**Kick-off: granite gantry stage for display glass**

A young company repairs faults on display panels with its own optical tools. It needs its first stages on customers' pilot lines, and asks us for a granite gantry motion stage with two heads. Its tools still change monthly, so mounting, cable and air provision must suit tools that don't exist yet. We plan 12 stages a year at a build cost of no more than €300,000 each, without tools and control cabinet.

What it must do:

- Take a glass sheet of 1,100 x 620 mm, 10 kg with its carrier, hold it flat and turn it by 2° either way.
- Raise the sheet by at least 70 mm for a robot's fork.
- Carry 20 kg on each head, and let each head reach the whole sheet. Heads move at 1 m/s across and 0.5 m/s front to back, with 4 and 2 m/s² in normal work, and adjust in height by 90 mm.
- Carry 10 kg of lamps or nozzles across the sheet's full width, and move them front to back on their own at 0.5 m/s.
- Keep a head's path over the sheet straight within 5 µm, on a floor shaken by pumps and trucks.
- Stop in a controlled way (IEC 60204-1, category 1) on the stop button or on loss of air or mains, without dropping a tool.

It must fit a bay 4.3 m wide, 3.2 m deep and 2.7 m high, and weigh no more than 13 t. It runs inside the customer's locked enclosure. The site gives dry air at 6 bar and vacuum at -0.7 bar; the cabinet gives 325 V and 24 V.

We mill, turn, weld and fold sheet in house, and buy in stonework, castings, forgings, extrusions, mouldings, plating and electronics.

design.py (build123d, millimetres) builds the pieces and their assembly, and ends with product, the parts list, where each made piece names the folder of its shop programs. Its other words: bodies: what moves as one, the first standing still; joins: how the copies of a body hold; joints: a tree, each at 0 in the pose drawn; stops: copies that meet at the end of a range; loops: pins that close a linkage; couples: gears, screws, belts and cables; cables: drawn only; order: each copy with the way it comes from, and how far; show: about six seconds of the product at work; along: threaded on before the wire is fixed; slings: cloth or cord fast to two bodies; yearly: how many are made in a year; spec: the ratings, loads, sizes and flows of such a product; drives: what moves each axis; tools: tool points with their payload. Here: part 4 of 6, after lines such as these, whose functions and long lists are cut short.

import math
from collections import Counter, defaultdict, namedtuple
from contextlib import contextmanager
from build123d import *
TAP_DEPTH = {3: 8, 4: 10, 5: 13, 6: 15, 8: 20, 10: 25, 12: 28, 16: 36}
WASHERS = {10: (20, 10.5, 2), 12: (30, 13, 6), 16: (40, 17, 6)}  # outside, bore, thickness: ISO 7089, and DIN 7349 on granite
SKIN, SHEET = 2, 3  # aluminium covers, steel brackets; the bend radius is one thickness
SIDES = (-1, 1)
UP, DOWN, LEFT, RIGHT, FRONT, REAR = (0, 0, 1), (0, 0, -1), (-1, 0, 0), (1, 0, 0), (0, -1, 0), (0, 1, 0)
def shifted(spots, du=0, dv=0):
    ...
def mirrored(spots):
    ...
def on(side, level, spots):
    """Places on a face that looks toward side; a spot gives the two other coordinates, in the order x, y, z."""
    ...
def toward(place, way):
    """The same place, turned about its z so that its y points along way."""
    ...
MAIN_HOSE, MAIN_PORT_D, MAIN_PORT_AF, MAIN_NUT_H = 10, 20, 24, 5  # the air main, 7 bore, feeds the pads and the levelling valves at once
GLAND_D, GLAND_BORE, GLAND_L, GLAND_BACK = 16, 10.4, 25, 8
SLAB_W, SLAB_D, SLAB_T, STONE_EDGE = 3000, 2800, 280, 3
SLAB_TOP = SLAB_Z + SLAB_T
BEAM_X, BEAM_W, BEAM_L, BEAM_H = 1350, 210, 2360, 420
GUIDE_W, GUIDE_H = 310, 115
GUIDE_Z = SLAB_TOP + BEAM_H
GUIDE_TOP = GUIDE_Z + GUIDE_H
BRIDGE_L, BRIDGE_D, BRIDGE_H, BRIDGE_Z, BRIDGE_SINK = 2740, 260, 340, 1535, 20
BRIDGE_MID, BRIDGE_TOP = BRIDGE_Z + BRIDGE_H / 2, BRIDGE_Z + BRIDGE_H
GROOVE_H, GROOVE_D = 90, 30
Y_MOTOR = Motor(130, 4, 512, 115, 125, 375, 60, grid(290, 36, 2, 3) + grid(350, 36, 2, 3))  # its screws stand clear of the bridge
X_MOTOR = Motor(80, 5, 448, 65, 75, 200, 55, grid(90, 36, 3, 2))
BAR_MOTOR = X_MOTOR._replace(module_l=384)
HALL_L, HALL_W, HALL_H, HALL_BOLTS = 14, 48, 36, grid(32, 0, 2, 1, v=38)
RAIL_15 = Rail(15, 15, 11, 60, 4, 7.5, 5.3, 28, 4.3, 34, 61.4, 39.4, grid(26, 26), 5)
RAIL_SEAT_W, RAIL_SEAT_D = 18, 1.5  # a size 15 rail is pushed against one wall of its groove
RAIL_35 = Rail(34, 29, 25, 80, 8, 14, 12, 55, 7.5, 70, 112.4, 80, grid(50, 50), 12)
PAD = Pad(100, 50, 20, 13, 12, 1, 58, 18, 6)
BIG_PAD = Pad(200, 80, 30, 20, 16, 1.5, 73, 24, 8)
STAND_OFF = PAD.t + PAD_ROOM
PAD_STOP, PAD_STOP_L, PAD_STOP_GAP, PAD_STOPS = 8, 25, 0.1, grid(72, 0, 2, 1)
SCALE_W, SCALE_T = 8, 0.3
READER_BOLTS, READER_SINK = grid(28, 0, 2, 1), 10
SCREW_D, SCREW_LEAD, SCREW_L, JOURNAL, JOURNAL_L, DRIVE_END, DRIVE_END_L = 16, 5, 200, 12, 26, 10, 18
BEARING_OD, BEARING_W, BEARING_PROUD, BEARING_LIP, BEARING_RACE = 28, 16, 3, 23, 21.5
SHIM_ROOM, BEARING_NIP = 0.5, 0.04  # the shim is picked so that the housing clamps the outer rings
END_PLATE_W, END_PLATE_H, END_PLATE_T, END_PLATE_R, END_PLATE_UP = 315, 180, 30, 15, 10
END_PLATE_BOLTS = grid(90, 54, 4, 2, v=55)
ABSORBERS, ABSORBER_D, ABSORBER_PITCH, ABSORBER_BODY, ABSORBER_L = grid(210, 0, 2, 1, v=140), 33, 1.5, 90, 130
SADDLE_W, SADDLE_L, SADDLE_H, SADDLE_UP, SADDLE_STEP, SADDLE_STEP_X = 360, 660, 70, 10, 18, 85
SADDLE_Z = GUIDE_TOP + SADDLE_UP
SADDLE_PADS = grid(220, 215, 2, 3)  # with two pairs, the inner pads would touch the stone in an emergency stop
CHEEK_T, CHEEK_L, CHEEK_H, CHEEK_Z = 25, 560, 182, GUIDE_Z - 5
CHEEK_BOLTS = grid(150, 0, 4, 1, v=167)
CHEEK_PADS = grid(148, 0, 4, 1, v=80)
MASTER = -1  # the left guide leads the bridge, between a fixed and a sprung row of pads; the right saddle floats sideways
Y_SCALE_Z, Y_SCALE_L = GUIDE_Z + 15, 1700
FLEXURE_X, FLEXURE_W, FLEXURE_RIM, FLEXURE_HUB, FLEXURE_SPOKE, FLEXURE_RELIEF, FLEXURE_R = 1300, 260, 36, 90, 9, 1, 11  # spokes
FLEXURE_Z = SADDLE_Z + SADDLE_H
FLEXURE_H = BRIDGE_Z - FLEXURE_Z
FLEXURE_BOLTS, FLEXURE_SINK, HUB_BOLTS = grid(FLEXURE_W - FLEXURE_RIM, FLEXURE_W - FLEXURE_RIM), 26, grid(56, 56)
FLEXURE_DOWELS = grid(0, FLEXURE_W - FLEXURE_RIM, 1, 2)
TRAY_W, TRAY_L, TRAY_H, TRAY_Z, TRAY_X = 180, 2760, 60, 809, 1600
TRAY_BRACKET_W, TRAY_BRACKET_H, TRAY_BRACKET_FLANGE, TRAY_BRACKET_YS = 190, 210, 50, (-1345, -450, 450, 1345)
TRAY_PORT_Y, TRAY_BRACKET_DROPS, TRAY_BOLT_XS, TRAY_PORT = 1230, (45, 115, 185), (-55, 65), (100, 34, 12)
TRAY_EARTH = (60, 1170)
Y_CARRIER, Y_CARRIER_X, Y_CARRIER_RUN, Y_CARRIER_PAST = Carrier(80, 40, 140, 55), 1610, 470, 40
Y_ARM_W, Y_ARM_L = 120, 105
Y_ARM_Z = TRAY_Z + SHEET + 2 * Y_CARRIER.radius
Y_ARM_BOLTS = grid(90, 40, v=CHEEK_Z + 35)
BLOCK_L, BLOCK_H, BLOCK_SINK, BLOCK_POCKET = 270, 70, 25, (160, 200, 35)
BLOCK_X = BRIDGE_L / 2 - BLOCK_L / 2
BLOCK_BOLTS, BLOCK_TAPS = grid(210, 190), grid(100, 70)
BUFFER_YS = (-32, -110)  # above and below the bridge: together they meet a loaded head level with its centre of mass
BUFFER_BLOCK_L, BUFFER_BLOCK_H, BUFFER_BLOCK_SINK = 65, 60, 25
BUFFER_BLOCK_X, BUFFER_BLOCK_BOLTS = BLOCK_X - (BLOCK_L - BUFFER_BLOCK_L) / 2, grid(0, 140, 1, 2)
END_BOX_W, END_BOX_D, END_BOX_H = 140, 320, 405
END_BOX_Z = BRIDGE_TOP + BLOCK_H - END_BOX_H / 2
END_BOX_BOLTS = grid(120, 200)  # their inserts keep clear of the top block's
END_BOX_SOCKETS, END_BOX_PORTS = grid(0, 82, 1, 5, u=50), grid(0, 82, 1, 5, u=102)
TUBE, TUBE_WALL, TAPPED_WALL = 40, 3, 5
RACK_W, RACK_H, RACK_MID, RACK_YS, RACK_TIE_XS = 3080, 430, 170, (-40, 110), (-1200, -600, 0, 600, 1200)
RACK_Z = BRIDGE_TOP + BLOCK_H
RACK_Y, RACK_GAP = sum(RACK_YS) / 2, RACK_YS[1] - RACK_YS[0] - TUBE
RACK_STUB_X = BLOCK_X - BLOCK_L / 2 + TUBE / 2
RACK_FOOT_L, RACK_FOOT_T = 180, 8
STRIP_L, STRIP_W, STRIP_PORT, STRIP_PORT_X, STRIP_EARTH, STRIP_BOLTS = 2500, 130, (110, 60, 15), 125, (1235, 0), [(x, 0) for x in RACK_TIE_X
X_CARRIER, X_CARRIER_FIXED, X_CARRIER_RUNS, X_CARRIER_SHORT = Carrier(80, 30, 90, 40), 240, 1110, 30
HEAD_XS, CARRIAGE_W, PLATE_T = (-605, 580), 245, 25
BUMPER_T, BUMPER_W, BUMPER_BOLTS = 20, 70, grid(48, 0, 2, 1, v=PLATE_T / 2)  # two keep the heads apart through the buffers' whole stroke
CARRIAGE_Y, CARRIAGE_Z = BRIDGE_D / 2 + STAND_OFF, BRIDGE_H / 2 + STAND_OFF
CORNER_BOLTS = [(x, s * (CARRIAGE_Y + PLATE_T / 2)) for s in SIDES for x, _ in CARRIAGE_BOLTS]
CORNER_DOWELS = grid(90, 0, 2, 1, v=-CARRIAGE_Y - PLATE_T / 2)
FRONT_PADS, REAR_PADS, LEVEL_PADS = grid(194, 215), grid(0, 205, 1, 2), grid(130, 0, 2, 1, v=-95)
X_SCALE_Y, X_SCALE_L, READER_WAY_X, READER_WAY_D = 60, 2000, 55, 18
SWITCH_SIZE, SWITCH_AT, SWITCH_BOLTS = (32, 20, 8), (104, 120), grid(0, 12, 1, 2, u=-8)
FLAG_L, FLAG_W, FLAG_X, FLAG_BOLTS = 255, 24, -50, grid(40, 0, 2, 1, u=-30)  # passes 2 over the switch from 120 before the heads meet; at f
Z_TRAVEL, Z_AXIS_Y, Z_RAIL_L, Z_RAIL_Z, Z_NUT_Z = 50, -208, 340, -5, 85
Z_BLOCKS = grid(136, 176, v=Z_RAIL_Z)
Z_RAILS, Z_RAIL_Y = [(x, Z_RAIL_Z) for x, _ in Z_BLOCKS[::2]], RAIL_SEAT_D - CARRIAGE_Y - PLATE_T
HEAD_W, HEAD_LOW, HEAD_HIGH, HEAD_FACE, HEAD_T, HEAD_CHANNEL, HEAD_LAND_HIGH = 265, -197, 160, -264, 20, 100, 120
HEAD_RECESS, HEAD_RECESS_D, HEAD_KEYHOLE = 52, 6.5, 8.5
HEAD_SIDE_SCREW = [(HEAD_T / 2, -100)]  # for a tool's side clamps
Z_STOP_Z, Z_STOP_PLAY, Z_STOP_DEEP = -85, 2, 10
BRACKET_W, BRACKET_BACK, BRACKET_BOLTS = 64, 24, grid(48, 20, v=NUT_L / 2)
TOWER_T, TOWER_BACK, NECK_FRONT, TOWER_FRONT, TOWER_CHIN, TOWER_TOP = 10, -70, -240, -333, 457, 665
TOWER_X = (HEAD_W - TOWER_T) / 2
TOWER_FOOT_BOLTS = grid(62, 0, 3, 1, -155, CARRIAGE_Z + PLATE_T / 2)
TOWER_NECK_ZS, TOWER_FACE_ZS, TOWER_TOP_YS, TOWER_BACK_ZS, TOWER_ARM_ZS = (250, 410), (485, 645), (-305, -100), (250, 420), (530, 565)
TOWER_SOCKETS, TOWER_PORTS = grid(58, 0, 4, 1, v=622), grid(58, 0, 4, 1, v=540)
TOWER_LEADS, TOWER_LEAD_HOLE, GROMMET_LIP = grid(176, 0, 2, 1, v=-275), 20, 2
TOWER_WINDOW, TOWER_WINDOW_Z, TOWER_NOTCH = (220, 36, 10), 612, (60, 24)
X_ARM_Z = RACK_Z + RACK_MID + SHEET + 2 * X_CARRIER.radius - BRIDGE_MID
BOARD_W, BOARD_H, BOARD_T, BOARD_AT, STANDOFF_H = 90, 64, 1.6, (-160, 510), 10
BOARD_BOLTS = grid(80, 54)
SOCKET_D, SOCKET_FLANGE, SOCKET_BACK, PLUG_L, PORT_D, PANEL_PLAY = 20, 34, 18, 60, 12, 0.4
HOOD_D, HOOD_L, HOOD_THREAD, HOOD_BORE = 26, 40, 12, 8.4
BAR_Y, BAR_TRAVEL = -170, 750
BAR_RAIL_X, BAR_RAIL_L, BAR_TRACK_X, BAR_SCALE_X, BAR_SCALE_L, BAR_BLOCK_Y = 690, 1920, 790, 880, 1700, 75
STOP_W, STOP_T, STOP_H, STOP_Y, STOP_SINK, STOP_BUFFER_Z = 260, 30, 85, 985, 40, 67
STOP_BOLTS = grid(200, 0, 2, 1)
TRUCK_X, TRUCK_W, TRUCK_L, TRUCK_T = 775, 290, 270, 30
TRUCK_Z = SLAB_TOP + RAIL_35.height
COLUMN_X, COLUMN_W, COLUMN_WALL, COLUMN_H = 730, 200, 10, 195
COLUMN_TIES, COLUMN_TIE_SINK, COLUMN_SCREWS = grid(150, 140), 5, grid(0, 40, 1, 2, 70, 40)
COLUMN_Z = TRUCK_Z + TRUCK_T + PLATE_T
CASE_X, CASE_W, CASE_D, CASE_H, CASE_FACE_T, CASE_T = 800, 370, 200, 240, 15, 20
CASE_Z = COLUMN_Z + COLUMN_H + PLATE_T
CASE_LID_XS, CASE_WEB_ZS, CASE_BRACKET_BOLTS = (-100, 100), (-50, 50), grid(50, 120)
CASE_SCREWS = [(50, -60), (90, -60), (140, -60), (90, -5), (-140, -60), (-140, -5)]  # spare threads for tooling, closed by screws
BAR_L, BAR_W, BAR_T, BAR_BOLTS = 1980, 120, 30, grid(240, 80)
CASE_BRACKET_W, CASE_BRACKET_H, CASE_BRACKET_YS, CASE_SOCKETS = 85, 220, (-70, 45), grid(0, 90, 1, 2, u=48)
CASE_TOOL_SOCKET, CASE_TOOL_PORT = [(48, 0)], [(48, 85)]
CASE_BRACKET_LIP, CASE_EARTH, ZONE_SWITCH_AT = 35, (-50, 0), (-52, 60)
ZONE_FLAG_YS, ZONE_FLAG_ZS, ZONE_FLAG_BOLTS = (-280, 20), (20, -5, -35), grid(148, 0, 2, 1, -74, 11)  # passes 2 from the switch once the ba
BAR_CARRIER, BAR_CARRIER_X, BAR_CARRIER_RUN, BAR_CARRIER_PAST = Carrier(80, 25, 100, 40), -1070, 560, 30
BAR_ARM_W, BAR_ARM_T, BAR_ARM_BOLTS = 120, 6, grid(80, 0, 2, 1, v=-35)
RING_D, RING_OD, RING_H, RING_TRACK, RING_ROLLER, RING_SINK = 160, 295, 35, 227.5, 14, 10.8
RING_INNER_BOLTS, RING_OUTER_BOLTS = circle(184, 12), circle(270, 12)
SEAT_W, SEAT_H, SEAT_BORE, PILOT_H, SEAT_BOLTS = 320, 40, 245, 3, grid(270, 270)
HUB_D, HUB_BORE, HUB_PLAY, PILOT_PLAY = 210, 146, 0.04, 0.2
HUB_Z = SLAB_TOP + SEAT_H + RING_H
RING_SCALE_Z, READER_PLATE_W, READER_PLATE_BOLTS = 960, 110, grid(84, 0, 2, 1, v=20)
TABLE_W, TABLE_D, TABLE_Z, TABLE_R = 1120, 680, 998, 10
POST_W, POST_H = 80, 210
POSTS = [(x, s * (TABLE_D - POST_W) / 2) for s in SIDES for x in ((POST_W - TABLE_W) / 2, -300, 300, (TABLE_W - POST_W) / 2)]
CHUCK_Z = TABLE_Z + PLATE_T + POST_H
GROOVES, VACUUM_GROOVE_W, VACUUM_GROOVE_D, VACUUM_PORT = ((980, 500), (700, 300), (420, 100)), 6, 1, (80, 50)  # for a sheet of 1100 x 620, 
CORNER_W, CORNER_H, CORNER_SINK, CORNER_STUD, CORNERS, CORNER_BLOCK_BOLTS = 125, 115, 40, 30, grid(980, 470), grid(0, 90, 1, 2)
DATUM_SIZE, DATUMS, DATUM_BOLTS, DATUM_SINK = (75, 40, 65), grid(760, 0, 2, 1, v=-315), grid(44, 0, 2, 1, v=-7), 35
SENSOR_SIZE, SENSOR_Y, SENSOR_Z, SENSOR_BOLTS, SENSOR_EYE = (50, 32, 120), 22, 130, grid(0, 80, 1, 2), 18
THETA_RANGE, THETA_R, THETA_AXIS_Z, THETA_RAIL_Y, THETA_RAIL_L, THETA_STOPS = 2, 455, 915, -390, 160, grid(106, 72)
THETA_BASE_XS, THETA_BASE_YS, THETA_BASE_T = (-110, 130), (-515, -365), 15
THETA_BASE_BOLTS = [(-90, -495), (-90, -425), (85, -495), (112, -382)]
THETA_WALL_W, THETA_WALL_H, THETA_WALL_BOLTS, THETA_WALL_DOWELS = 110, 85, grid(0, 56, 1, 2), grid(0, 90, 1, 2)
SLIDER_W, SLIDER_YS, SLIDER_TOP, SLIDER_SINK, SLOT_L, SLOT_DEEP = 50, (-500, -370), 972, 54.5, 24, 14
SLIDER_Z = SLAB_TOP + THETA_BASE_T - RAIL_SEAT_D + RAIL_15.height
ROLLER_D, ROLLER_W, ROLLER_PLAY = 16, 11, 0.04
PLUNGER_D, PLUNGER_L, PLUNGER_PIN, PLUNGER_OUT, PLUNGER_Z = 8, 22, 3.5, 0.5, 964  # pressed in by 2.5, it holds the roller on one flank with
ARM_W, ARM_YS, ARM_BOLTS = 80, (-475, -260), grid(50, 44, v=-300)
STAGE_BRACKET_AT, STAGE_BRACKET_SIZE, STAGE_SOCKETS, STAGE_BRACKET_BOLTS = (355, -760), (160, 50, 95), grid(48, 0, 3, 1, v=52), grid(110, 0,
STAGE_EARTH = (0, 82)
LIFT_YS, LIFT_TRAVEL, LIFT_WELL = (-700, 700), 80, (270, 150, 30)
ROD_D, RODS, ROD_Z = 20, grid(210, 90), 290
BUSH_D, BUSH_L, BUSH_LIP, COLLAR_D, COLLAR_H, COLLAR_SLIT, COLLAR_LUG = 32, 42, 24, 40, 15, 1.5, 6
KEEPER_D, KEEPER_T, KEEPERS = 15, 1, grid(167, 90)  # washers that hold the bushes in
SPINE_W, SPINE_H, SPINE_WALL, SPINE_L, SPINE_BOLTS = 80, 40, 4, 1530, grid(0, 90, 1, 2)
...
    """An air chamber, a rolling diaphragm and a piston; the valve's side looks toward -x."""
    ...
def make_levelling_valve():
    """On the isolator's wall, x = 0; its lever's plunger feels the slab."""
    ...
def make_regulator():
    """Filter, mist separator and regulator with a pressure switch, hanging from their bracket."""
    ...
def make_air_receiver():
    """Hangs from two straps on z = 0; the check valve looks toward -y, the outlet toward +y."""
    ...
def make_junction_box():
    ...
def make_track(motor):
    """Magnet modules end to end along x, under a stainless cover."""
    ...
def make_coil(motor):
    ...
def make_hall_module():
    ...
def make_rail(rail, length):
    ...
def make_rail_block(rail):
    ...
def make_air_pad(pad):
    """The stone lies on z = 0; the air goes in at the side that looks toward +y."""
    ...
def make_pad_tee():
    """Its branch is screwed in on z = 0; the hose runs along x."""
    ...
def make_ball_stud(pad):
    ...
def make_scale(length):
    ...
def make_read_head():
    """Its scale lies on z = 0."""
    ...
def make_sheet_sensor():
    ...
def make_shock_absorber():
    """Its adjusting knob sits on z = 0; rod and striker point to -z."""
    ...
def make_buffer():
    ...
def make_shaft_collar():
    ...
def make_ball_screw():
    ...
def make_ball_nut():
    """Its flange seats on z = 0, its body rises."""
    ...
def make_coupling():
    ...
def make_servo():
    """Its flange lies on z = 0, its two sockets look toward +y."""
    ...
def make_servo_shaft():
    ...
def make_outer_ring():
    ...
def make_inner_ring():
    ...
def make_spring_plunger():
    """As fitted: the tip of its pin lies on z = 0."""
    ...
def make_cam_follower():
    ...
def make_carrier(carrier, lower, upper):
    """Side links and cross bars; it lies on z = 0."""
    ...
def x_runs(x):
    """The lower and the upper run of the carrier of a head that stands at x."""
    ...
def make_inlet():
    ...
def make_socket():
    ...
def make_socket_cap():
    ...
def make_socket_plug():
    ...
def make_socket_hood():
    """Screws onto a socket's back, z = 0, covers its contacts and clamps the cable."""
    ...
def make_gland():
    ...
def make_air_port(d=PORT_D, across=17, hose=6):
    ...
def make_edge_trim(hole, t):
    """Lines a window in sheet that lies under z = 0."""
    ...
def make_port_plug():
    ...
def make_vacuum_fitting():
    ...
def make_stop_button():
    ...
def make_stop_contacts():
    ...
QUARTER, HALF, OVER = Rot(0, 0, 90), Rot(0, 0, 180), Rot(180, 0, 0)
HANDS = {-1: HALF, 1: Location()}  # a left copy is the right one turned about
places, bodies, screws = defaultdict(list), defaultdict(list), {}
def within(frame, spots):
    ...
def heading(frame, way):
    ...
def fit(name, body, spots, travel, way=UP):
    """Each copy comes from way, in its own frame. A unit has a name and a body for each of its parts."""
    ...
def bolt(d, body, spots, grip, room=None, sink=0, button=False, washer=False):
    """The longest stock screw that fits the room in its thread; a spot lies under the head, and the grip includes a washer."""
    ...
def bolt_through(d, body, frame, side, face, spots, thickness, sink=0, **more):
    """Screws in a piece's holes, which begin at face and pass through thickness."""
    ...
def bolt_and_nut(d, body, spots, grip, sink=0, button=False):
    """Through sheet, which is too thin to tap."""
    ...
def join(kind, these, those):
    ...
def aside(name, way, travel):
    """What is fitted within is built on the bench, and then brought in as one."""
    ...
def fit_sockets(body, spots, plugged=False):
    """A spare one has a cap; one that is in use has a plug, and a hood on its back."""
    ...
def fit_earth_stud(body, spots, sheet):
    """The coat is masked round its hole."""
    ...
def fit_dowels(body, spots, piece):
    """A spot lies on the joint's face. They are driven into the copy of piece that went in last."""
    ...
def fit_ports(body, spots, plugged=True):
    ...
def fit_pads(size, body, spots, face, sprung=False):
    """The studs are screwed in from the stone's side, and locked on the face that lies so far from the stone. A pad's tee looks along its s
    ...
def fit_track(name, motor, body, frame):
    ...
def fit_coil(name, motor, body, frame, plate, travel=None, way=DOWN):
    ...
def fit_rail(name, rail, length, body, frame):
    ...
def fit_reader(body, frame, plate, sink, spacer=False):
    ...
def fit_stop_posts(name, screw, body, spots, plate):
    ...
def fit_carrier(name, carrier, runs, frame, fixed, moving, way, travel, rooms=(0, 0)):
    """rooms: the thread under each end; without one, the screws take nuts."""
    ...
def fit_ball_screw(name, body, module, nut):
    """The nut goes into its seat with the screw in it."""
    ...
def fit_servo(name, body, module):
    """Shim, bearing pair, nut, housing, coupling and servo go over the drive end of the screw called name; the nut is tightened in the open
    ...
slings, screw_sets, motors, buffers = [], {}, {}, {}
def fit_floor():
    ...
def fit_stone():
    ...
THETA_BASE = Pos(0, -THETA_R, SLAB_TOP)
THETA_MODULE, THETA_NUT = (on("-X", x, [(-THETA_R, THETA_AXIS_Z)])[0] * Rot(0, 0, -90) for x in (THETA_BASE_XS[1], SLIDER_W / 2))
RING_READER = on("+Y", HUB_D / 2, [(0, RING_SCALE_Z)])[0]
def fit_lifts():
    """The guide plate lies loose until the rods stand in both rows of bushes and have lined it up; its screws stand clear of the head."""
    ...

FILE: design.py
def fit_theta_drive():
    top, slider, wall_x = SLAB_TOP + THETA_BASE_T, Pos(0, -THETA_R, SLIDER_Z), THETA_BASE_XS[1] - PLATE_T / 2
    rail = Pos(0, THETA_RAIL_Y, top - RAIL_SEAT_D)
    with aside("theta drive", UP, 20):
        fit("Theta base", "base", [THETA_BASE], 20)
        with aside("theta wall", UP, 20):
            fit("Theta wall", "base", [Pos(THETA_BASE_XS[1], -THETA_R, top)], 20)
            fit_dowels("base", within(THETA_BASE, on("-Z", THETA_BASE_T, shifted(THETA_WALL_DOWELS, wall_x))), "Theta wall")
        bolt_through(8, "base", THETA_BASE, "-Z", 0, shifted(THETA_WALL_BOLTS, wall_x), THETA_BASE_T, flush(8))
        fit_rail("Theta rail", RAIL_15, THETA_RAIL_L, "base", rail)
        fit("Theta block", "theta slider", [rail], THETA_RAIL_L, LEFT)
        with aside("theta slider and screw", LEFT, SCREW_L):
            fit("Theta slider", "theta slider", [slider], 20)
            fit_ball_screw("theta screw", "theta slider", THETA_MODULE, THETA_NUT)
        bolt_through(4, "theta slider", Pos(0, THETA_RAIL_Y, 0), "+Z", SLIDER_TOP, RAIL_15.holes, SLIDER_TOP - SLIDER_Z, SLIDER_SINK, room=RAIL_15.deep - 0.5)
        fit_servo("theta screw", "base", THETA_MODULE)
        fit_stop_posts("Theta stop", 8, "base", within(THETA_BASE, on("+Z", THETA_BASE_T, THETA_STOPS)), THETA_BASE_T)
    bolt_through(8, "base", Location(), "+Z", top, THETA_BASE_BOLTS, THETA_BASE_T, flush(8))
    bracket = Pos(*STAGE_BRACKET_AT, SLAB_TOP)
    fit("Stage bracket", "base", [bracket], 20)
    bolt_through(6, "base", bracket, "+Z", SKIN, STAGE_BRACKET_BOLTS, SKIN)
    fit_sockets("base", within(bracket, on("-Y", 0, STAGE_SOCKETS)), plugged=True)
    fit_earth_stud("base", within(bracket, on("-Y", 0, [STAGE_EARTH])), SKIN)


def fit_table():
    seat, ring, plate, chuck, spine = Pos(0, 0, SLAB_TOP), Pos(0, 0, SLAB_TOP + SEAT_H), Pos(0, 0, TABLE_Z), Pos(0, 0, CHUCK_Z), Pos(0, 0, SPINE_Z + SPINE_H / 2)
    fit("Ring seat", "base", [seat], 20)
    bolt_through(12, "base", seat, "+Z", SEAT_H + PILOT_H, SEAT_BOLTS, SEAT_H + PILOT_H, flush(12))
    fit(("Table bearing outer", "Table bearing inner"), ("base", "table"), [ring], 20)
    bolt_through(10, "base", ring, "+Z", RING_H, RING_OUTER_BOLTS, RING_H, RING_SINK)
    hub = fit("Table hub", "table", [Pos(0, 0, HUB_Z)], 20)
    join("glue", fit("Ring scale", "table", [Pos(0, 0, RING_SCALE_Z - SCALE_W / 2)], 60), hub)
    with aside("ring reader", REAR, 60):
        fit("Reader plate", "base", [Pos(0, SEAT_W / 2, SLAB_TOP)], 20)
        fit_reader("base", RING_READER, SHEET, 0, spacer=True)
    bolt_through(5, "base", seat, "+Y", SEAT_W / 2 + SHEET, READER_PLATE_BOLTS, SHEET)
    fit("Corner block", "base", on("+Z", SLAB_TOP, CORNERS), 20)
    bolt_through(10, "base", seat, "+Z", CORNER_H, [spot for corner in CORNERS for spot in shifted(CORNER_BLOCK_BOLTS, *corner)], CORNER_H, CORNER_SINK)
    with aside("corner pads", UP, 40):
        fit_pads("Small", "base", [toward(spot, way) for spot, way in zip(on("-Z", TABLE_Z, CORNERS), (REAR, FRONT) * 2)], TABLE_Z - SLAB_TOP - CORNER_H - PAD.nut_h)
    with aside("rotary plate", UP, 60):
        fit("Rotary plate", "table", [plate], 20)
        fit("Table post", "table", on("+Z", TABLE_Z + PLATE_T, POSTS), 20)
        bolt_through(8, "table", plate, "-Z", 0, post_bolts(), PLATE_T, flush(8))
        fit("Theta arm", "table", [plate], 20, DOWN)
        bolt_through(8, "table", plate, "-Z", -PLATE_T, ARM_BOLTS, PLATE_T, flush(8))
        fit("Cam follower", "table", on("-Z", TABLE_Z - PLATE_T, [(0, -THETA_R)]), 20)
        sensors = [Pos(x, y, TABLE_Z + PLATE_T + SENSOR_Z) * HANDS[-s] for s, (x, y) in zip(SIDES, sensor_spots())]
        fit("Sheet sensor", "table", sensors, 20, RIGHT)
        bolt(4, "table", [spot for sensor in sensors for spot in within(sensor, on("+X", SENSOR_SIZE[0] / 2, SENSOR_BOLTS))], SENSOR_SIZE[0])
    bolt_through(10, "table", plate, "+Z", PLATE_T, RING_INNER_BOLTS, TABLE_Z + PLATE_T - HUB_Z, flush(10))
    fit("Spring plunger", "theta slider", on("+X", ROLLER_D / 2, [(-THETA_R, PLUNGER_Z)]), PLUNGER_L)
    with aside("pin frame", UP, POST_H):
        fit("Spine", "lift", [spine], 20)
        fit("Pin arm", "lift", on("+Z", SPINE_Z + SPINE_H, [(0, y) for y in PIN_ARM_YS]), 20)
        bolt_through(6, "lift", spine, "-Z", -SPINE_H / 2, [spot for y in PIN_ARM_YS for spot in shifted(PIN_ARM_BOLTS, dv=y)], SPINE_H, SPINE_H - SPINE_WALL, room=PIN_ARM_T)
        fit("Lift pin", "lift", on("+Z", PIN_Z, PINS), 20)
        bolt(5, "lift", on("-Z", PIN_Z - PIN_ARM_T, PINS), PIN_ARM_T)
    bolt_through(8, "lift", spine, "+Z", SPINE_H / 2, [spot for y in LIFT_YS for spot in shifted(SPINE_BOLTS, dv=y)], SPINE_H, SPINE_H - SPINE_WALL)
    with aside("chuck", UP, 40):
        fit("Chuck", "table", [chuck], 20)
        fit("Vacuum fitting", "table", on("-Z", CHUCK_Z, [VACUUM_PORT]), 20)
        fit("Datum block", "table", on("+Z", CHUCK_Z + PLATE_T, DATUMS), 20)
        bolt_through(6, "table", chuck, "+Z", PLATE_T + DATUM_SIZE[2], [spot for datum in DATUMS for spot in shifted(DATUM_BOLTS, *datum)], DATUM_SIZE[2], DATUM_SINK)
    bolt_through(8, "table", chuck, "+Z", PLATE_T, post_bolts(), PLATE_T, flush(8))


# ---------------------------------------------------------------- Lower gantry
BAR_RUNS = (BAR_CARRIER_RUN - BAR_Y / 2, BAR_CARRIER_RUN + BAR_Y / 2)
BAR_CARRIER_AT = Pos(BAR_CARRIER_X, BAR_CARRIER_PAST - BAR_RUNS[0], SLAB_TOP) * QUARTER
CASE_BRACKETS = {s: Pos(s * (CASE_X + CASE_W / 2), BAR_Y, CASE_Z + CASE_H / 2) * Rot(0, 90 - 90 * s, 0) for s in SIDES}


def fit_bar_side(s):
    """The rail is clocked in against the master guide. The truck runs on from the rail's end, so that its blocks hold the coil off the magnets."""
    fixed, moving, mid = HANDS[s], Pos(0, BAR_Y, 0) * HANDS[s], CASE_Z + CASE_H / 2
    fit_rail("Bar rail", RAIL_35, BAR_RAIL_L, "base", fixed * Pos(BAR_RAIL_X, 0, SLAB_TOP) * QUARTER)
    track = fit_track("Bar track", BAR_MOTOR, "base", fixed * Pos(BAR_TRACK_X, 0, SLAB_TOP) * QUARTER)
    join("glue", fit("Bar scale", "base", [fixed * Pos(BAR_SCALE_X, 0, SLAB_TOP) * QUARTER], 20), ["Slab-1"])
    blocks = [moving * Pos(BAR_RAIL_X, t * BAR_BLOCK_Y, SLAB_TOP) * QUARTER for t in SIDES]
    with aside(f"truck {s}", FRONT, BAR_RAIL_L / 2 + BAR_Y + TRUCK_L):
        fit("Truck", "bar", [moving * Pos(TRUCK_X, 0, TRUCK_Z)], 20)
        fit("Bar block", "bar", blocks, 20, DOWN)
        for block in blocks:
            bolt_through(8, "bar", block, "+Z", RAIL_35.height + TRUCK_T, RAIL_35.holes, TRUCK_T, flush(8), room=RAIL_35.deep - 0.5)
        coil = fit_coil("Bar coil", BAR_MOTOR, "bar", moving * Pos(BAR_TRACK_X, 0, SLAB_TOP) * QUARTER, TRUCK_T)
        fit_reader("bar", moving * Pos(BAR_SCALE_X, 0, SLAB_TOP) * QUARTER, TRUCK_T, TRUCK_T / 2, spacer=True)
    motors[f"bar {s}"] = [track, coil]
    fit("Column plate", "bar", [moving * Pos(COLUMN_X, 0, COLUMN_Z - PLATE_T)], 20)
    fit("Column", "bar", [moving * Pos(COLUMN_X, 0, COLUMN_Z + COLUMN_H / 2)], 20)
    bolt(6, "bar", on("-Y", BAR_Y - COLUMN_W / 2, [(s * (COLUMN_X + x), COLUMN_Z + COLUMN_H / 2 + z) for x, z in COLUMN_SCREWS]), 0, COLUMN_WALL, button=True)
    fit("Column plate", "bar", [moving * Pos(COLUMN_X, 0, CASE_Z) * OVER], 20, DOWN)
    fit("Case lid", "bar", [moving * Pos(CASE_X, 0, CASE_Z)], 20)
    bolt_through(10, "bar", moving, "+Z", CASE_Z + CASE_T, shifted(COLUMN_TIES, COLUMN_X), CASE_Z + CASE_T - TRUCK_Z - TRUCK_T, COLUMN_TIE_SINK, washer=True)
    fit("Case web", "bar", [moving * Pos(CASE_X + t * (CASE_W - CASE_T) / 2, 0, mid) for t in SIDES], 20)
    fit("Case lid", "bar", [moving * Pos(CASE_X, 0, CASE_Z + CASE_H - CASE_T)], 20)
    for t in SIDES:
        face = moving * Pos(CASE_X, t * (CASE_D / 2 - CASE_FACE_T), mid) * HANDS[-t]
        fit("Case face", "bar", [face], 20, FRONT)
        bolt_through(6, "bar", face, "-Y", -CASE_FACE_T, case_bolts(), CASE_FACE_T, flush(6))
    bolt(6, "bar", on("-Y", BAR_Y - CASE_D / 2, [(s * (CASE_X + x), mid + z) for x, z in CASE_SCREWS]), 0, 10, button=True)
    bracket = CASE_BRACKETS[s]
    with aside(f"case bracket {s}", (s, 0, 0), 20):
        fit("Case bracket", "bar", [bracket], 20)
        fit_earth_stud("bar", within(bracket, on("+X", CASE_BRACKET_W, [CASE_EARTH])), SKIN)
        if s == MASTER:
            fit("Proximity switch", "bar", [bracket * ZONE_SWITCH], 20)
            bolt_and_nut(3, "bar", within(bracket * ZONE_SWITCH, on("+Z", SWITCH_SIZE[2] - flush(3), SWITCH_BOLTS)), SWITCH_SIZE[2] - flush(3) + SKIN, flush(3))
    bolt_through(5, "bar", bracket, "+X", SKIN, CASE_BRACKET_BOLTS, SKIN, button=True)
    fit_sockets("bar", within(bracket, on("-Y", CASE_BRACKET_YS[0], CASE_SOCKETS)), plugged=True)
    tool_sockets = within(bracket, on("-Y", CASE_BRACKET_YS[0], CASE_TOOL_SOCKET))
    fit_sockets("bar", tool_sockets)
    fit("Socket hood", "bar", [spot * Pos(0, 0, HOOD_THREAD - SOCKET_BACK) for spot in tool_sockets], 15, DOWN)  # the bracket is open behind
    fit_ports("bar", within(bracket, on("-Y", CASE_BRACKET_YS[0], CASE_TOOL_PORT)))
    for t in SIDES:
        stop = Pos(s * BAR_TRACK_X, t * STOP_Y, SLAB_TOP) * HANDS[-t]
        fit("End stop", "base", [stop], 20)
        bolt_through(10, "base", stop, "+Z", STOP_H, STOP_BOLTS, STOP_H, STOP_SINK)
        fit("Buffer", "base", within(stop, on("+Y", STOP_T / 2, [(0, STOP_BUFFER_Z)])), 25)


def fit_lower_gantry():
    for s in SIDES:
        fit_bar_side(s)
    bar, arm = Pos(0, BAR_Y, CASE_Z + CASE_H), Pos(-COLUMN_X - COLUMN_W / 2, BAR_Y, SLAB_TOP + 2 * BAR_CARRIER.radius) * HALF
    fit("Bar", "bar", [bar], 20)
    bolt_through(8, "bar", bar, "+Z", BAR_T, mirrored(shifted(BAR_BOLTS, CASE_X)), BAR_T, flush(8))
    fit("Bar arm", "bar", [arm], 20, RIGHT)
    bolt_through(6, "bar", arm, "+X", BAR_ARM_T, BAR_ARM_BOLTS, BAR_ARM_T, room=COLUMN_WALL + 1)
    fit_carrier("Bar carrier", BAR_CARRIER, BAR_RUNS, BAR_CARRIER_AT, "base", "bar", REAR, BAR_CARRIER.w + 10, (TAP_DEPTH[5] - 2, BAR_ARM_T + 1))


# ---------------------------------------------------------------- Y axis and bridge
BRIDGE = Pos(0, 0, BRIDGE_MID)
Y_CARRIERS_AT = {s: Pos(s * Y_CARRIER_X, Y_CARRIER_PAST - Y_CARRIER_RUN, TRAY_Z + SHEET) * QUARTER for s in SIDES}
X_CARRIERS_AT = [Pos(s * (X_CARRIER_FIXED + x_runs(x)[0]), RACK_Y, RACK_Z + RACK_MID + SHEET) * HANDS[-s] for s, x in zip(SIDES, HEAD_XS)]


def fit_cheek(name, frame, pads, sprung=False):
    with aside(f"cheek at {frame.position.X:.0f}", heading(frame, RIGHT), 20):
        fit(name, "bridge", [frame], 20)
        if pads:
            fit_pads("Small", "bridge", [toward(frame * spot, UP) for spot in on("+X", -STAND_OFF, CHEEK_PADS)], STAND_OFF + CHEEK_T, sprung)
    bolt_through(10, "bridge", frame, "+X", CHEEK_T, CHEEK_BOLTS, CHEEK_T, flush(10))


def fit_y_side(s):
    """The saddle is set down without its coil. That comes in along the track on a 0.8 plastic shim, which is pulled out once the screws have drawn the coil up."""
    frame = Pos(s * BEAM_X, 0, 0) * HANDS[s]
    top, flank = frame * Pos(0, 0, GUIDE_TOP) * QUARTER, frame * on("+X", GUIDE_W / 2, [(0, Y_SCALE_Z)])[0] * QUARTER
    brackets, tray = [HANDS[s] * Pos(SLAB_W / 2, y, TRAY_Z) for y in TRAY_BRACKET_YS], HANDS[s] * Pos(TRAY_X, 0, TRAY_Z)
    fit("Tray bracket", "base", brackets, 20, RIGHT)
    bolt(8, "base", [spot for bracket in brackets for spot in within(bracket, on("+X", SHEET, [(0, -drop) for drop in TRAY_BRACKET_DROPS]))], SHEET)
    fit("Tray", "base", [tray], 20)
    bolt_and_nut(6, "base", within(tray, on("+Z", SHEET, [(x, y) for x in TRAY_BOLT_XS for y in TRAY_BRACKET_YS])), 2 * SHEET, button=True)
    fit_earth_stud("base", within(tray, on("+Z", SHEET, [(TRAY_EARTH[0], s * TRAY_EARTH[1])])), SHEET)
    fit("Tray trim", "base", [tray * Pos(0, s * TRAY_PORT_Y, SHEET)], 10)
    track = fit_track("Y track", Y_MOTOR, "base", top)
    join("glue", fit("Y scale", "base", [flank], 20), [f"Guide-{len(places['Y scale'])}"])
    cheek, flexure, arm = frame * Pos(SADDLE_W / 2, 0, CHEEK_Z), frame * Pos(FLEXURE_X - BEAM_X, 0, FLEXURE_Z), frame * Pos(SADDLE_W / 2 + CHEEK_T, 0, Y_ARM_Z)
    with aside(f"saddle {s}", UP, CHEEK_H):
        fit("Saddle", "bridge", [frame * Pos(0, 0, SADDLE_Z)], 20)
        fit_pads("Large", "bridge", [toward(frame * Pos(x, y, GUIDE_TOP), (math.copysign(1, s * x), 0, 0)) for x, y in SADDLE_PADS], SADDLE_UP + SADDLE_H - SADDLE_STEP)
        fit_cheek("Cheek", cheek, s == MASTER)
        fit_reader("bridge", flank, CHEEK_T, READER_SINK)
        if s == MASTER:
            inner = frame * HALF * Pos(SADDLE_W / 2, 0, CHEEK_Z)
            fit_cheek("Sprung cheek", inner, True, sprung=True)
        fit_dowels("bridge", within(flexure, on("+Z", 0, FLEXURE_DOWELS)), "Saddle")
        fit("Flexure", "bridge", [flexure], 20)
        bolt_through(10, "bridge", flexure, "+Z", FLEXURE_H - FLEXURE_RELIEF, FLEXURE_BOLTS, FLEXURE_H - FLEXURE_RELIEF, FLEXURE_SINK, room=18)
    motors[f"Y {s}"] = [track, fit_coil("Y coil", Y_MOTOR, "bridge", top, SADDLE_UP + SADDLE_H - Y_MOTOR.stack, (BEAM_L + Y_MOTOR.coil_l) / 2, RIGHT)]
    if s == MASTER:
        flag = inner * Pos(CHEEK_T, 0, 0)
        fit("Zone flag", "bridge", [flag], CHEEK_L, REAR)
        bolt_through(5, "bridge", flag, "+X", SHEET, ZONE_FLAG_BOLTS, SHEET, room=9, button=True)
    fit("Y arm", "bridge", [arm], 20, RIGHT)
    bolt_through(6, "bridge", arm, "+X", SHEET, shifted(Y_ARM_BOLTS, dv=-Y_ARM_Z), SHEET)
    fit_carrier("Y carrier", Y_CARRIER, (Y_CARRIER_RUN, Y_CARRIER_RUN), Y_CARRIERS_AT[s], "base", "bridge", LEFT, Y_ARM_W + 10)
    for t in SIDES:
        plate = Pos(s * BEAM_X, t * BEAM_L / 2, GUIDE_Z + END_PLATE_UP) * HANDS[-t]
        fit("End plate", "base", [plate], 20, FRONT)
        bolt_through(8, "base", plate, "-Y", -END_PLATE_T, END_PLATE_BOLTS, END_PLATE_T, flush(8))
        fit("Shock absorber", "base", within(plate, on("-Y", -END_PLATE_T, ABSORBERS)), ABSORBER_L + 5)
        fit("Absorber nut", "base", within(plate, on("+Y", 0, ABSORBERS)), ABSORBER_L)


def weld_rack():
    """TIG welds, powder coated afterwards."""
    post_x, mid, top = (RACK_W - TUBE) / 2, RACK_Z + RACK_MID - TUBE / 2, RACK_Z + RACK_H - TUBE / 2
    rails = fit("Rack rail", "bridge", [Pos(0, y, z) for z in (mid, top) for y in RACK_YS], 20)
    for tie in fit("Rack tie", "bridge", [Pos(x, RACK_Y, mid) * QUARTER for x in RACK_TIE_XS], TUBE + 5):
        join("weld", rails[:2], [tie])
    for s in SIDES:
        posts = fit("Rack post", "bridge", [Pos(s * post_x, y, RACK_Z + RACK_H / 2) for y in RACK_YS], 20, (s, 0, 0))
        stubs = fit("Rack stub", "bridge", [Pos(s * RACK_STUB_X, y, RACK_Z + (RACK_MID - TUBE) / 2) for y in RACK_YS], 20, DOWN)
        soles = fit("Rack sole", "bridge", [Pos(s * (post_x + RACK_STUB_X) / 2, y, RACK_Z + TUBE / 2) for y in RACK_YS], TUBE + 5, DOWN)
        join("weld", rails + stubs + soles + soles, posts * 2 + rails[:2] + posts + stubs)
        join("weld", posts, fit("Rack tie", "bridge", [Pos(s * post_x, RACK_Y, top) * QUARTER], TUBE + 5))
        join("weld", soles, fit("Rack foot", "bridge", [Pos(s * BLOCK_X, RACK_Y, RACK_Z)], 20, DOWN))


def fit_bridge():
    """On the bench the closed heads are run on from the bridge's ends, which have no magnets, so that their pads hold the coils off the track."""
    with aside("bridge and heads", UP, 100):
        bridge = fit("Bridge", "bridge", [BRIDGE], 20)
        fit_track("X track", X_MOTOR, "bridge", BRIDGE * GROOVE)
        join("glue", fit("X scale", "bridge", [Pos(0, X_SCALE_Y, BRIDGE_TOP)], 20), bridge)
        for n, s in enumerate(SIDES, 1):
            with aside(f"head {n} closed", (s, 0, 0), BRIDGE_L / 2 - abs(HEAD_XS[n - 1]) + CARRIAGE_W):
                fit_head(n)
            block = Pos(s * BUFFER_BLOCK_X, 0, BRIDGE_Z) * HANDS[s]
            fit("Buffer block", "bridge", [block], 20, DOWN)
            bolt_through(10, "bridge", block, "-Z", -BUFFER_BLOCK_H, BUFFER_BLOCK_BOLTS, BUFFER_BLOCK_H, BUFFER_BLOCK_SINK)
            fit("Buffer", "bridge", within(block, on("-X", -BUFFER_BLOCK_L / 2, [(s * BUFFER_YS[1], -STAND_OFF - PLATE_T / 2)])), 25)
    bolt_through(12, "bridge", BRIDGE, "+Z", BRIDGE_H / 2, mirrored(shifted(HUB_BOLTS, FLEXURE_X)), BRIDGE_H, BRIDGE_SINK, washer=True)
    for s in SIDES:
        block, box = Pos(s * BLOCK_X, 0, BRIDGE_TOP) * HANDS[s], Pos(s * BRIDGE_L / 2, 0, END_BOX_Z) * Rot(0, 90 - 90 * s, 0)
        fit("Top block", "bridge", [block], 20)
        bolt_through(10, "bridge", block, "+Z", BLOCK_H, BLOCK_BOLTS, BLOCK_H, BLOCK_SINK)
        buffers[s], = fit("Buffer", "bridge", within(block, on("-X", -BLOCK_L / 2, [(s * BUFFER_YS[0], STAND_OFF + PLATE_T / 2)])), 25)
        fit("End box", "bridge", [box], 20, RIGHT)
        bolt_through(6, "bridge", box, "+X", SKIN, END_BOX_BOLTS, SKIN)
        fit_sockets("bridge", within(box, on("-Y", -END_BOX_D / 2, END_BOX_SOCKETS)))
        fit_ports("bridge", within(box, on("-Y", -END_BOX_D / 2, END_BOX_PORTS)))
    strip = Pos(0, RACK_Y, RACK_Z + RACK_MID)
    with aside("rack", UP, 20):
        weld_rack()
    bolt(8, "bridge", on("+Z", RACK_Z + RACK_FOOT_T, mirrored([(BLOCK_X + x, y) for x, y in BLOCK_TAPS if y > 0])), RACK_FOOT_T)
    fit("Carrier strip", "bridge", [strip], STRIP_W + TUBE, REAR)
    bolt_through(4, "bridge", strip, "+Z", SHEET, STRIP_BOLTS, SHEET, room=TAPPED_WALL + 2, button=True)
    bolt_and_nut(5, "bridge", within(strip, on("+Z", SHEET, [STRIP_EARTH])), SHEET, button=True)  # earth stud
    fit("Strip trim", "bridge", [strip * Pos(s * STRIP_PORT_X, 0, SHEET) for s in SIDES], 10)
    for n, frame in enumerate(HEADS, 1):
        fit("X arm", f"head {n}", [frame * Pos(0, 0, X_ARM_Z)], 20, REAR)
        bolt_through(4, f"head {n}", frame, "+Y", TOWER_BACK + SKIN + SHEET, both_sides(TOWER_ARM_ZS), SKIN + SHEET, button=True)
        fit_carrier(f"X{n} carrier", X_CARRIER, x_runs(HEAD_XS[n - 1]), X_CARRIERS_AT[n - 1], "bridge", f"head {n}", (REAR, FRONT)[n - 1], STRIP_W + TUBE)


# ---------------------------------------------------------------- Heads
GROOVE = on("-Y", GROOVE_D - BRIDGE_D / 2, [(0, 0)])[0]
HEADS = [Pos(x, 0, BRIDGE_MID) for x in HEAD_XS]

Z_MODULE = Pos(0, Z_AXIS_Y, CARRIAGE_Z + PLATE_T) * Rot(0, 180, 0)
BOARD = on("-X", TOWER_X - TOWER_T / 2, [BOARD_AT])[0] * QUARTER


def fit_z_slide(n, frame):
    head, slide, face = f"head {n}", f"slide {n}", -CARRIAGE_Y - PLATE_T
    plate, nut = frame * Pos(0, HEAD_FACE, 0), frame * Pos(0, Z_AXIS_Y, Z_NUT_Z)
    for rail in on("-Y", Z_RAIL_Y, Z_RAILS):
        fit_rail("Z rail", RAIL_15, Z_RAIL_L, head, frame * rail * QUARTER)
    for spots, way in ((Z_BLOCKS[::2], LEFT), (Z_BLOCKS[1::2], RIGHT)):
        fit("Z block", slide, [frame * spot * QUARTER for spot in on("-Y", Z_RAIL_Y, spots)], Z_RAIL_L / 2, way)
    fit_stop_posts("Z stop", 10, head, within(frame, on("-Y", face, [(0, Z_STOP_Z)])), PLATE_T)
    with aside(f"Z{n} slide", FRONT, 80):
        fit("Nut bracket", slide, [nut], 20)
        fit_ball_screw(f"Z{n} screw", slide, frame * Z_MODULE, nut)
        fit("Head plate", slide, [plate], 60, FRONT)
        bolt_through(5, slide, plate, "-Y", 0, shifted(BRACKET_BOLTS, dv=Z_NUT_Z), HEAD_T, flush(5))
    spots = [spot for x, z in Z_BLOCKS for spot in shifted(RAIL_15.holes, x, z)]
    bolt_through(4, slide, plate, "-Y", 0, spots, Z_RAIL_Y - RAIL_15.height - HEAD_FACE, HEAD_RECESS_D, room=RAIL_15.deep - 0.5)
    bolt(6, slide, within(plate, on("-X", -HEAD_W / 2, HEAD_SIDE_SCREW) + on("+X", HEAD_W / 2, HEAD_SIDE_SCREW)), 0, 10)


def fit_tower(n, frame):
    head, board = f"head {n}", frame * BOARD
    fit("Tower side", head, [frame * Pos(-TOWER_X, 0, 0)], 20, LEFT)
    with aside(f"tower side {n}", RIGHT, 40):
        fit("Tower side", head, [frame * Pos(TOWER_X, 0, 0)], 20)
        fit("Standoff", head, within(board, on("+Z", 0, BOARD_BOLTS)), 15)
        fit("Head board", head, [board * Pos(0, 0, STANDOFF_H)], 20)
        bolt_through(3, head, board, "+Z", STANDOFF_H + BOARD_T, BOARD_BOLTS, BOARD_T, room=5)
    for side, s in (("-X", -1), ("+X", 1)):
        bolt_through(6, head, frame, side, s * HEAD_W / 2, TOWER_FOOT_BOLTS, TOWER_T, button=True)
    with aside(f"tower front {n}", FRONT, 30):
        fit("Tower front", head, [frame], 20)
        fit_sockets(head, within(frame, on("-Y", TOWER_FRONT - SKIN, TOWER_SOCKETS)))
        fit_ports(head, within(frame, on("-Y", TOWER_FRONT - SKIN, TOWER_PORTS)))
        fit("Grommet", head, within(frame, on("+Z", TOWER_CHIN, TOWER_LEADS)), 10, DOWN)
    for y, levels in ((NECK_FRONT, TOWER_NECK_ZS), (TOWER_FRONT, TOWER_FACE_ZS)):
        bolt_through(4, head, frame, "-Y", y - SKIN, both_sides(levels), SKIN, button=True)
    with aside(f"tower back {n}", REAR, 20):
        fit("Tower back", head, [frame], 20)
        fit("Window trim", head, within(frame, on("-Y", TOWER_BACK, [(0, TOWER_WINDOW_Z)])), 10)
    bolt_through(4, head, frame, "+Z", TOWER_TOP + SKIN, both_sides(TOWER_TOP_YS), SKIN, button=True)
    bolt_through(4, head, frame, "+Y", TOWER_BACK + SKIN, both_sides(TOWER_BACK_ZS), SKIN, button=True)


def fit_bumpers(head, frame):
    for y, z in zip(BUFFER_YS, (CARRIAGE_Z, -CARRIAGE_Z - PLATE_T)):
        block = frame * Pos(CARRIAGE_W / 2, y, z)
        fit("Bumper block", head, [block], 20, RIGHT)
        bolt_through(6, head, block, "+X", BUMPER_T, BUMPER_BOLTS, BUMPER_T, flush(6))
        buffers.setdefault(head, *fit("Buffer", head, within(block, on("+X", BUMPER_T, [(0, PLATE_T / 2)])), 25))


def fit_switch(head, top):
    switch = top * Pos(*SWITCH_AT, PLATE_T)
    fit("Proximity switch", head, [switch], 20)
    bolt_through(3, head, switch, "+Z", SWITCH_SIZE[2], SWITCH_BOLTS, SWITCH_SIZE[2], flush(3))


def fit_flag(head, top):
    flag = top * Pos(FLAG_X, SWITCH_AT[1], PLATE_T + STANDOFF_H)
    fit("Standoff", head, within(flag, on("+Z", -STANDOFF_H, FLAG_BOLTS)), 15)
    fit("Switch flag", head, [flag], 20)
    bolt_through(3, head, flag, "+Z", SHEET, FLAG_BOLTS, SHEET, room=5)


def fit_head(n):
    frame, head, outside = HEADS[n - 1], f"head {n}", STAND_OFF + PLATE_T
    top, bottom = frame * Pos(0, 0, CARRIAGE_Z), frame * Pos(0, 0, -CARRIAGE_Z) * Rot(0, 180, 0)
    fit("Front plate", head, [frame * Pos(0, -CARRIAGE_Y, 0)], 20)
    fit_pads("Small", head, [toward(frame * spot, RIGHT if spot.position.X < 0 else LEFT) for spot in on("-Y", -BRIDGE_D / 2, FRONT_PADS)], outside)
    motors[f"X{n}"] = ["X track-1", fit_coil("X coil", X_MOTOR, head, frame * GROOVE, PLATE_T)]
    hall = frame * GROOVE * Pos(X_MOTOR.coil_l / 2, 0, 0)
    fit("Hall module", head, [hall], 20, RIGHT)
    bolt_through(3, head, hall, "+X", HALL_L, HALL_BOLTS, HALL_L)
    fit_z_slide(n, frame)
    fit_dowels(head, [spot for plate in (top, bottom) for spot in within(plate, on("+Z", 0, CORNER_DOWELS))], "Front plate")
    with aside(f"head {n} top", UP, 90):
        fit("Top plate", head, [top], 20)
        fit_pads("Small", head, within(frame, on("+Z", BRIDGE_H / 2, LEVEL_PADS)), outside)
        fit_reader(head, frame * Pos(0, X_SCALE_Y, BRIDGE_H / 2), PLATE_T, READER_SINK)
        (fit_switch if n == 1 else fit_flag)(head, top)
    with aside(f"head {n} bottom", DOWN, 30):
        fit("Bottom plate", head, [bottom], 20)
        fit_pads("Small", head, [toward(frame * spot, REAR) for spot in on("-Z", -BRIDGE_H / 2, LEVEL_PADS)], outside, sprung=True)
    for plate in (top, bottom):
        bolt_through(8, head, plate, "+Z", PLATE_T, CORNER_BOLTS[:3], PLATE_T, flush(8))
    with aside(f"head {n} rear", REAR, 70):
        fit("Rear plate", head, [frame * Pos(0, CARRIAGE_Y, 0) * HALF], 20)
        fit_pads("Small", head, [toward(frame * spot, way) for spot, way in zip(on("+Y", BRIDGE_D / 2, REAR_PADS), (UP, DOWN))], outside, sprung=True)
    for plate in (top, bottom):
        bolt_through(8, head, plate, "+Z", PLATE_T, CORNER_BOLTS[3:], PLATE_T, flush(8))
    if n == 1:
        fit_bumpers(head, frame)
    fit_servo(f"Z{n} screw", head, frame * Z_MODULE)
    fit_tower(n, frame)


isolators = fit_floor()
with aside("stone", UP, 400):
    fit_stone()
join("rests", ["Slab-1"] * len(isolators), isolators)
fit_lifts()
fit_theta_drive()
fit_table()
fit_lower_gantry()
for hand in SIDES:
    fit_y_side(hand)
fit_bridge()


def copies_of(name, piece):
    return [place * piece for place in places[name]]


if __name__ == "__main__":
    assembly = Compound(children=[
        *copies_of("Sill", make_sill()),  # Sill
        *copies_of("Cross tube", make_cross_tube()),  # Cross tube
        *copies_of("Sill cap", make_sill_cap()),  # Sill cap
        *copies_of("Pedestal", make_pedestal()),  # Pedestal
        *copies_of("Pedestal plate", make_pedestal_plate()),  # Pedestal plate
        *copies_of("Long rim", make_long_rim()),  # Long rim
        *copies_of("Rear rim", make_rear_rim()),  # Rear rim
        *copies_of("Left outrigger", make_left_outrigger()),  # Left outrigger
        *copies_of("Side rim", make_side_rim()),  # Side rim
        *copies_of("Right outrigger", make_right_outrigger()),  # Right outrigger
        *copies_of("Foot plate", make_foot_plate()),  # Foot plate
        *copies_of("Foot nut", make_nut(12, 18, 6)),  # Foot nut
        *copies_of("Foot stud", make_foot_stud()),  # Foot stud
        *copies_of("Foot base", make_foot_base()),  # Foot base
        *copies_of("Wedge mount", make_wedge_mount()),  # Wedge mount
        *copies_of("Middle deck", make_middle_deck()),  # Middle deck
        *copies_of("Loom tray", make_loom_tray()),  # Loom tray
        *copies_of("Left deck", make_left_deck()),  # Left deck
        *copies_of("Duct", make_duct()),  # Duct
        *copies_of("Right deck", make_right_deck()),  # Right deck
        *copies_of("Connector panel", make_connector_panel()),  # Connector panel
        *copies_of("Inlet", make_inlet()),  # Inlet
        *copies_of("M4 lock nut", make_lock_nut(4)),  # M4 lock nut
        *copies_of("Cable gland", make_gland()),  # Cable gland
        *copies_of("Gland nut", make_nut(GLAND_D, 19, 3)),  # Gland nut
        *copies_of("Main air port", make_air_port(MAIN_PORT_D, MAIN_PORT_AF, MAIN_HOSE)),  # Main air port
        *copies_of("Main port nut", make_nut(MAIN_PORT_D, MAIN_PORT_AF, MAIN_NUT_H)),  # Main port nut
        *copies_of("Air port", make_air_port()),  # Air port
        *copies_of("Port nut", make_nut(PORT_D, 15, 2.8)),  # Port nut
        *copies_of("Stop button", make_stop_button()),  # Stop button
        *copies_of("Stop contacts", make_stop_contacts()),  # Stop contacts
        *copies_of("M5 lock nut", make_lock_nut(5)),  # M5 lock nut
        *copies_of("Isolator", make_isolator()),  # Isolator
        *copies_of("Levelling valve", make_levelling_valve()),  # Levelling valve
        *copies_of("Slab", make_slab()),  # Slab
        *copies_of("Large insert", make_large_insert()),  # Large insert
        *copies_of("Side beam", make_side_beam()),  # Side beam
        *copies_of("Small insert", make_small_insert()),  # Small insert
        *copies_of("Bar nut", make_bar_nut()),  # Bar nut
        *copies_of("M16 washer", make_ring(*WASHERS[16])),  # M16 washer
        *copies_of("M12 washer", make_ring(*WASHERS[12])),  # M12 washer
        *copies_of("M10 washer", make_ring(*WASHERS[10])),  # M10 washer
        *copies_of("Guide", make_guide()),  # Guide
        *copies_of("Lift drive plate", make_lift_drive_plate()),  # Lift drive plate
        *copies_of("Ball bush", make_ring(BUSH_D, ROD_D, BUSH_L)),  # Ball bush
        *copies_of("Keeper washer", make_ring(KEEPER_D, 5.3, KEEPER_T)),  # Keeper washer
        *copies_of("Lift ram", make_lift_ram()),  # Lift ram
        *copies_of("Ball screw", make_ball_screw()),  # Ball screw
        *copies_of("Ball nut", make_ball_nut()),  # Ball nut
        *copies_of("Bearing shim", make_ring(BEARING_OD, BEARING_LIP, SHIM_ROOM + BEARING_NIP)),  # Bearing shim
        *copies_of("Screw bearing outer", make_ring(BEARING_OD, BEARING_RACE, BEARING_W)),  # Screw bearing outer
        *copies_of("Screw bearing inner", make_ring(BEARING_RACE - 0.1, JOURNAL, BEARING_W)),  # Screw bearing inner
        *copies_of("Bearing nut", make_nut(JOURNAL, PAD.nut_af, PAD.nut_h)),  # Bearing nut
        *copies_of("Drive housing", make_drive_housing()),  # Drive housing
        *copies_of("Coupling", make_coupling()),  # Coupling
        *copies_of("Servo", make_servo()),  # Servo
        *copies_of("Servo shaft", make_servo_shaft()),  # Servo shaft
        *copies_of("Air regulator", make_regulator()),  # Air regulator
        *copies_of("Air receiver", make_air_receiver()),  # Air receiver
        *copies_of("Junction box", make_junction_box()),  # Junction box
        *copies_of("Lift guide plate", make_lift_guide_plate()),  # Lift guide plate
        *copies_of("Lift head", make_lift_head()),  # Lift head
        *copies_of("Lift rod", make_lift_rod()),  # Lift rod
        *copies_of("Shaft collar", make_shaft_collar()),  # Shaft collar
        *copies_of("Lift tie", make_lift_tie()),  # Lift tie
        *copies_of("Lift guard", make_lift_guard()),  # Lift guard
        *copies_of("Theta base", make_theta_base()),  # Theta base
        *copies_of("Dowel", make_dowel()),  # Dowel
        *copies_of("Theta wall", make_theta_wall()),  # Theta wall
        *copies_of("Theta rail", make_rail(RAIL_15, THETA_RAIL_L)),  # Theta rail
        *copies_of("Theta block", make_rail_block(RAIL_15)),  # Theta block
        *copies_of("Theta slider", make_theta_slider()),  # Theta slider
        *copies_of("Theta stop", make_theta_stop()),  # Theta stop
        *copies_of("Stage bracket", make_stage_bracket()),  # Stage bracket
        *copies_of("Socket", make_socket()),  # Socket
        *copies_of("Socket nut", make_nut(SOCKET_D, 24, 3)),  # Socket nut
        *copies_of("Socket plug", make_socket_plug()),  # Socket plug
        *copies_of("Socket hood", make_socket_hood()),  # Socket hood
        *copies_of("Ring seat", make_ring_seat()),  # Ring seat
        *copies_of("Table bearing outer", make_outer_ring()),  # Table bearing outer
        *copies_of("Table bearing inner", make_inner_ring()),  # Table bearing inner
        *copies_of("Table hub", make_table_hub()),  # Table hub
        *copies_of("Ring scale", make_ring(HUB_D + 2 * SCALE_T, HUB_D + HUB_PLAY, SCALE_W)),  # Ring scale
        *copies_of("Reader plate", make_reader_plate()),  # Reader plate
        *copies_of("Reader spacer", make_reader_spacer()),  # Reader spacer
        *copies_of("Read head", make_read_head()),  # Read head
        *copies_of("Corner block", make_corner_block()),  # Corner block
        *copies_of("Small air pad", make_air_pad(PAD)),  # Small air pad
        *copies_of("Small ball stud", make_ball_stud(PAD)),  # Small ball stud
        *copies_of("Pad tee", make_pad_tee()),  # Pad tee
        *copies_of("Small stud nut", make_nut(PAD.stud, PAD.nut_af, PAD.nut_h)),  # Small stud nut
        *copies_of("Rotary plate", make_rotary_plate()),  # Rotary plate
        *copies_of("Table post", make_table_post()),  # Table post
        *copies_of("Theta arm", make_theta_arm()),  # Theta arm
        *copies_of("Cam follower", make_cam_follower()),  # Cam follower
        *copies_of("Sheet sensor", make_sheet_sensor()),  # Sheet sensor
        *copies_of("Spring plunger", make_spring_plunger()),  # Spring plunger
        *copies_of("Spine", make_spine()),  # Spine
        *copies_of("Pin arm", make_pin_arm()),  # Pin arm
        *copies_of("Lift pin", make_lift_pin()),  # Lift pin
        *copies_of("Chuck", make_chuck()),  # Chuck
        *copies_of("Vacuum fitting", make_vacuum_fitting()),  # Vacuum fitting
        *copies_of("Datum block", make_datum_block()),  # Datum block
        *copies_of("Bar rail", make_rail(RAIL_35, BAR_RAIL_L)),  # Bar rail
        *copies_of("Bar track", make_track(BAR_MOTOR)),  # Bar track
        *copies_of("Bar scale", make_scale(BAR_SCALE_L)),  # Bar scale
        *copies_of("Bar block", make_rail_block(RAIL_35)),  # Bar block
        *copies_of("Truck", make_truck()),  # Truck
        *copies_of("Bar coil", make_coil(BAR_MOTOR)),  # Bar coil
        *copies_of("Column plate", make_column_plate()),  # Column plate
        *copies_of("Column", make_column()),  # Column
        *copies_of("Case lid", make_case_lid()),  # Case lid
        *copies_of("Case web", make_case_web()),  # Case web
        *copies_of("Case face", make_case_face()),  # Case face
        *copies_of("Case bracket", make_case_bracket()),  # Case bracket
        *copies_of("M3 lock nut", make_lock_nut(3)),  # M3 lock nut
        *copies_of("End stop", make_end_stop()),  # End stop
        *copies_of("Buffer", make_buffer()),  # Buffer
        *copies_of("Bar", make_bar()),  # Bar
        *copies_of("Bar arm", make_bar_arm()),  # Bar arm
        *copies_of("Bar carrier", make_carrier(BAR_CARRIER, *BAR_RUNS)),  # Bar carrier
        *copies_of("Tray bracket", make_tray_bracket()),  # Tray bracket
        *copies_of("Tray", make_tray()),  # Tray
        *copies_of("M6 lock nut", make_lock_nut(6)),  # M6 lock nut
        *copies_of("Tray trim", make_edge_trim(TRAY_PORT, SHEET)),  # Tray trim
        *copies_of("Y track", make_track(Y_MOTOR)),  # Y track
        *copies_of("Y scale", make_scale(Y_SCALE_L)),  # Y scale
        *copies_of("Saddle", make_saddle()),  # Saddle
        *copies_of("Large air pad", make_air_pad(BIG_PAD)),  # Large air pad
        *copies_of("Large ball stud", make_ball_stud(BIG_PAD)),  # Large ball stud
        *copies_of("Large stud nut", make_nut(BIG_PAD.stud, BIG_PAD.nut_af, BIG_PAD.nut_h)),  # Large stud nut
        *copies_of("Y coil", make_coil(Y_MOTOR)),  # Y coil
        *copies_of("Cheek", make_cheek()),  # Cheek
        *copies_of("Sprung cheek", make_sprung_cheek()),  # Sprung cheek
        *copies_of("Pad stop screw", make_set_screw(PAD_STOP, PAD_STOP_L)),  # Pad stop screw
        *copies_of("Zone flag", make_zone_flag()),  # Zone flag
        *copies_of("Flexure", make_flexure()),  # Flexure
        *copies_of("Y arm", make_y_arm()),  # Y arm
        *copies_of("Y carrier", make_carrier(Y_CARRIER, Y_CARRIER_RUN, Y_CARRIER_RUN)),  # Y carrier
        *copies_of("End plate", make_end_plate()),  # End plate
        *copies_of("Shock absorber", make_shock_absorber()),  # Shock absorber
        *copies_of("Absorber nut", make_nut(ABSORBER_D, 41, 8)),  # Absorber nut
        *copies_of("Bridge", make_bridge()),  # Bridge
        *copies_of("X track", make_track(X_MOTOR)),  # X track
        *copies_of("X scale", make_scale(X_SCALE_L)),  # X scale
        *copies_of("Top block", make_top_block()),  # Top block
        *copies_of("Buffer block", make_buffer_block()),  # Buffer block
        *copies_of("End box", make_end_box()),  # End box
        *copies_of("Socket cap", make_socket_cap()),  # Socket cap
        *copies_of("Port plug", make_port_plug()),  # Port plug
        *copies_of("Rack rail", make_rack_rail()),  # Rack rail
        *copies_of("Rack tie", make_rack_tie()),  # Rack tie
        *copies_of("Rack post", make_rack_post()),  # Rack post
        *copies_of("Rack stub", make_rack_stub()),  # Rack stub
        *copies_of("Rack sole", make_rack_sole()),  # Rack sole
        *copies_of("Rack foot", make_rack_foot()),  # Rack foot
        *copies_of("Carrier strip", make_carrier_strip()),  # Carrier strip
        *copies_of("Strip trim", make_edge_trim(STRIP_PORT, SHEET)),  # Strip trim
        *copies_of("Front plate", make_front_plate()),  # Front plate
        *copies_of("X coil", make_coil(X_MOTOR)),  # X coil
        *copies_of("Hall module", make_hall_module()),  # Hall module
        *copies_of("Z rail", make_rail(RAIL_15, Z_RAIL_L)),  # Z rail
        *copies_of("Z block", make_rail_block(RAIL_15)),  # Z block
        *copies_of("Z stop", make_z_stop()),  # Z stop
        *copies_of("Nut bracket", make_nut_bracket()),  # Nut bracket
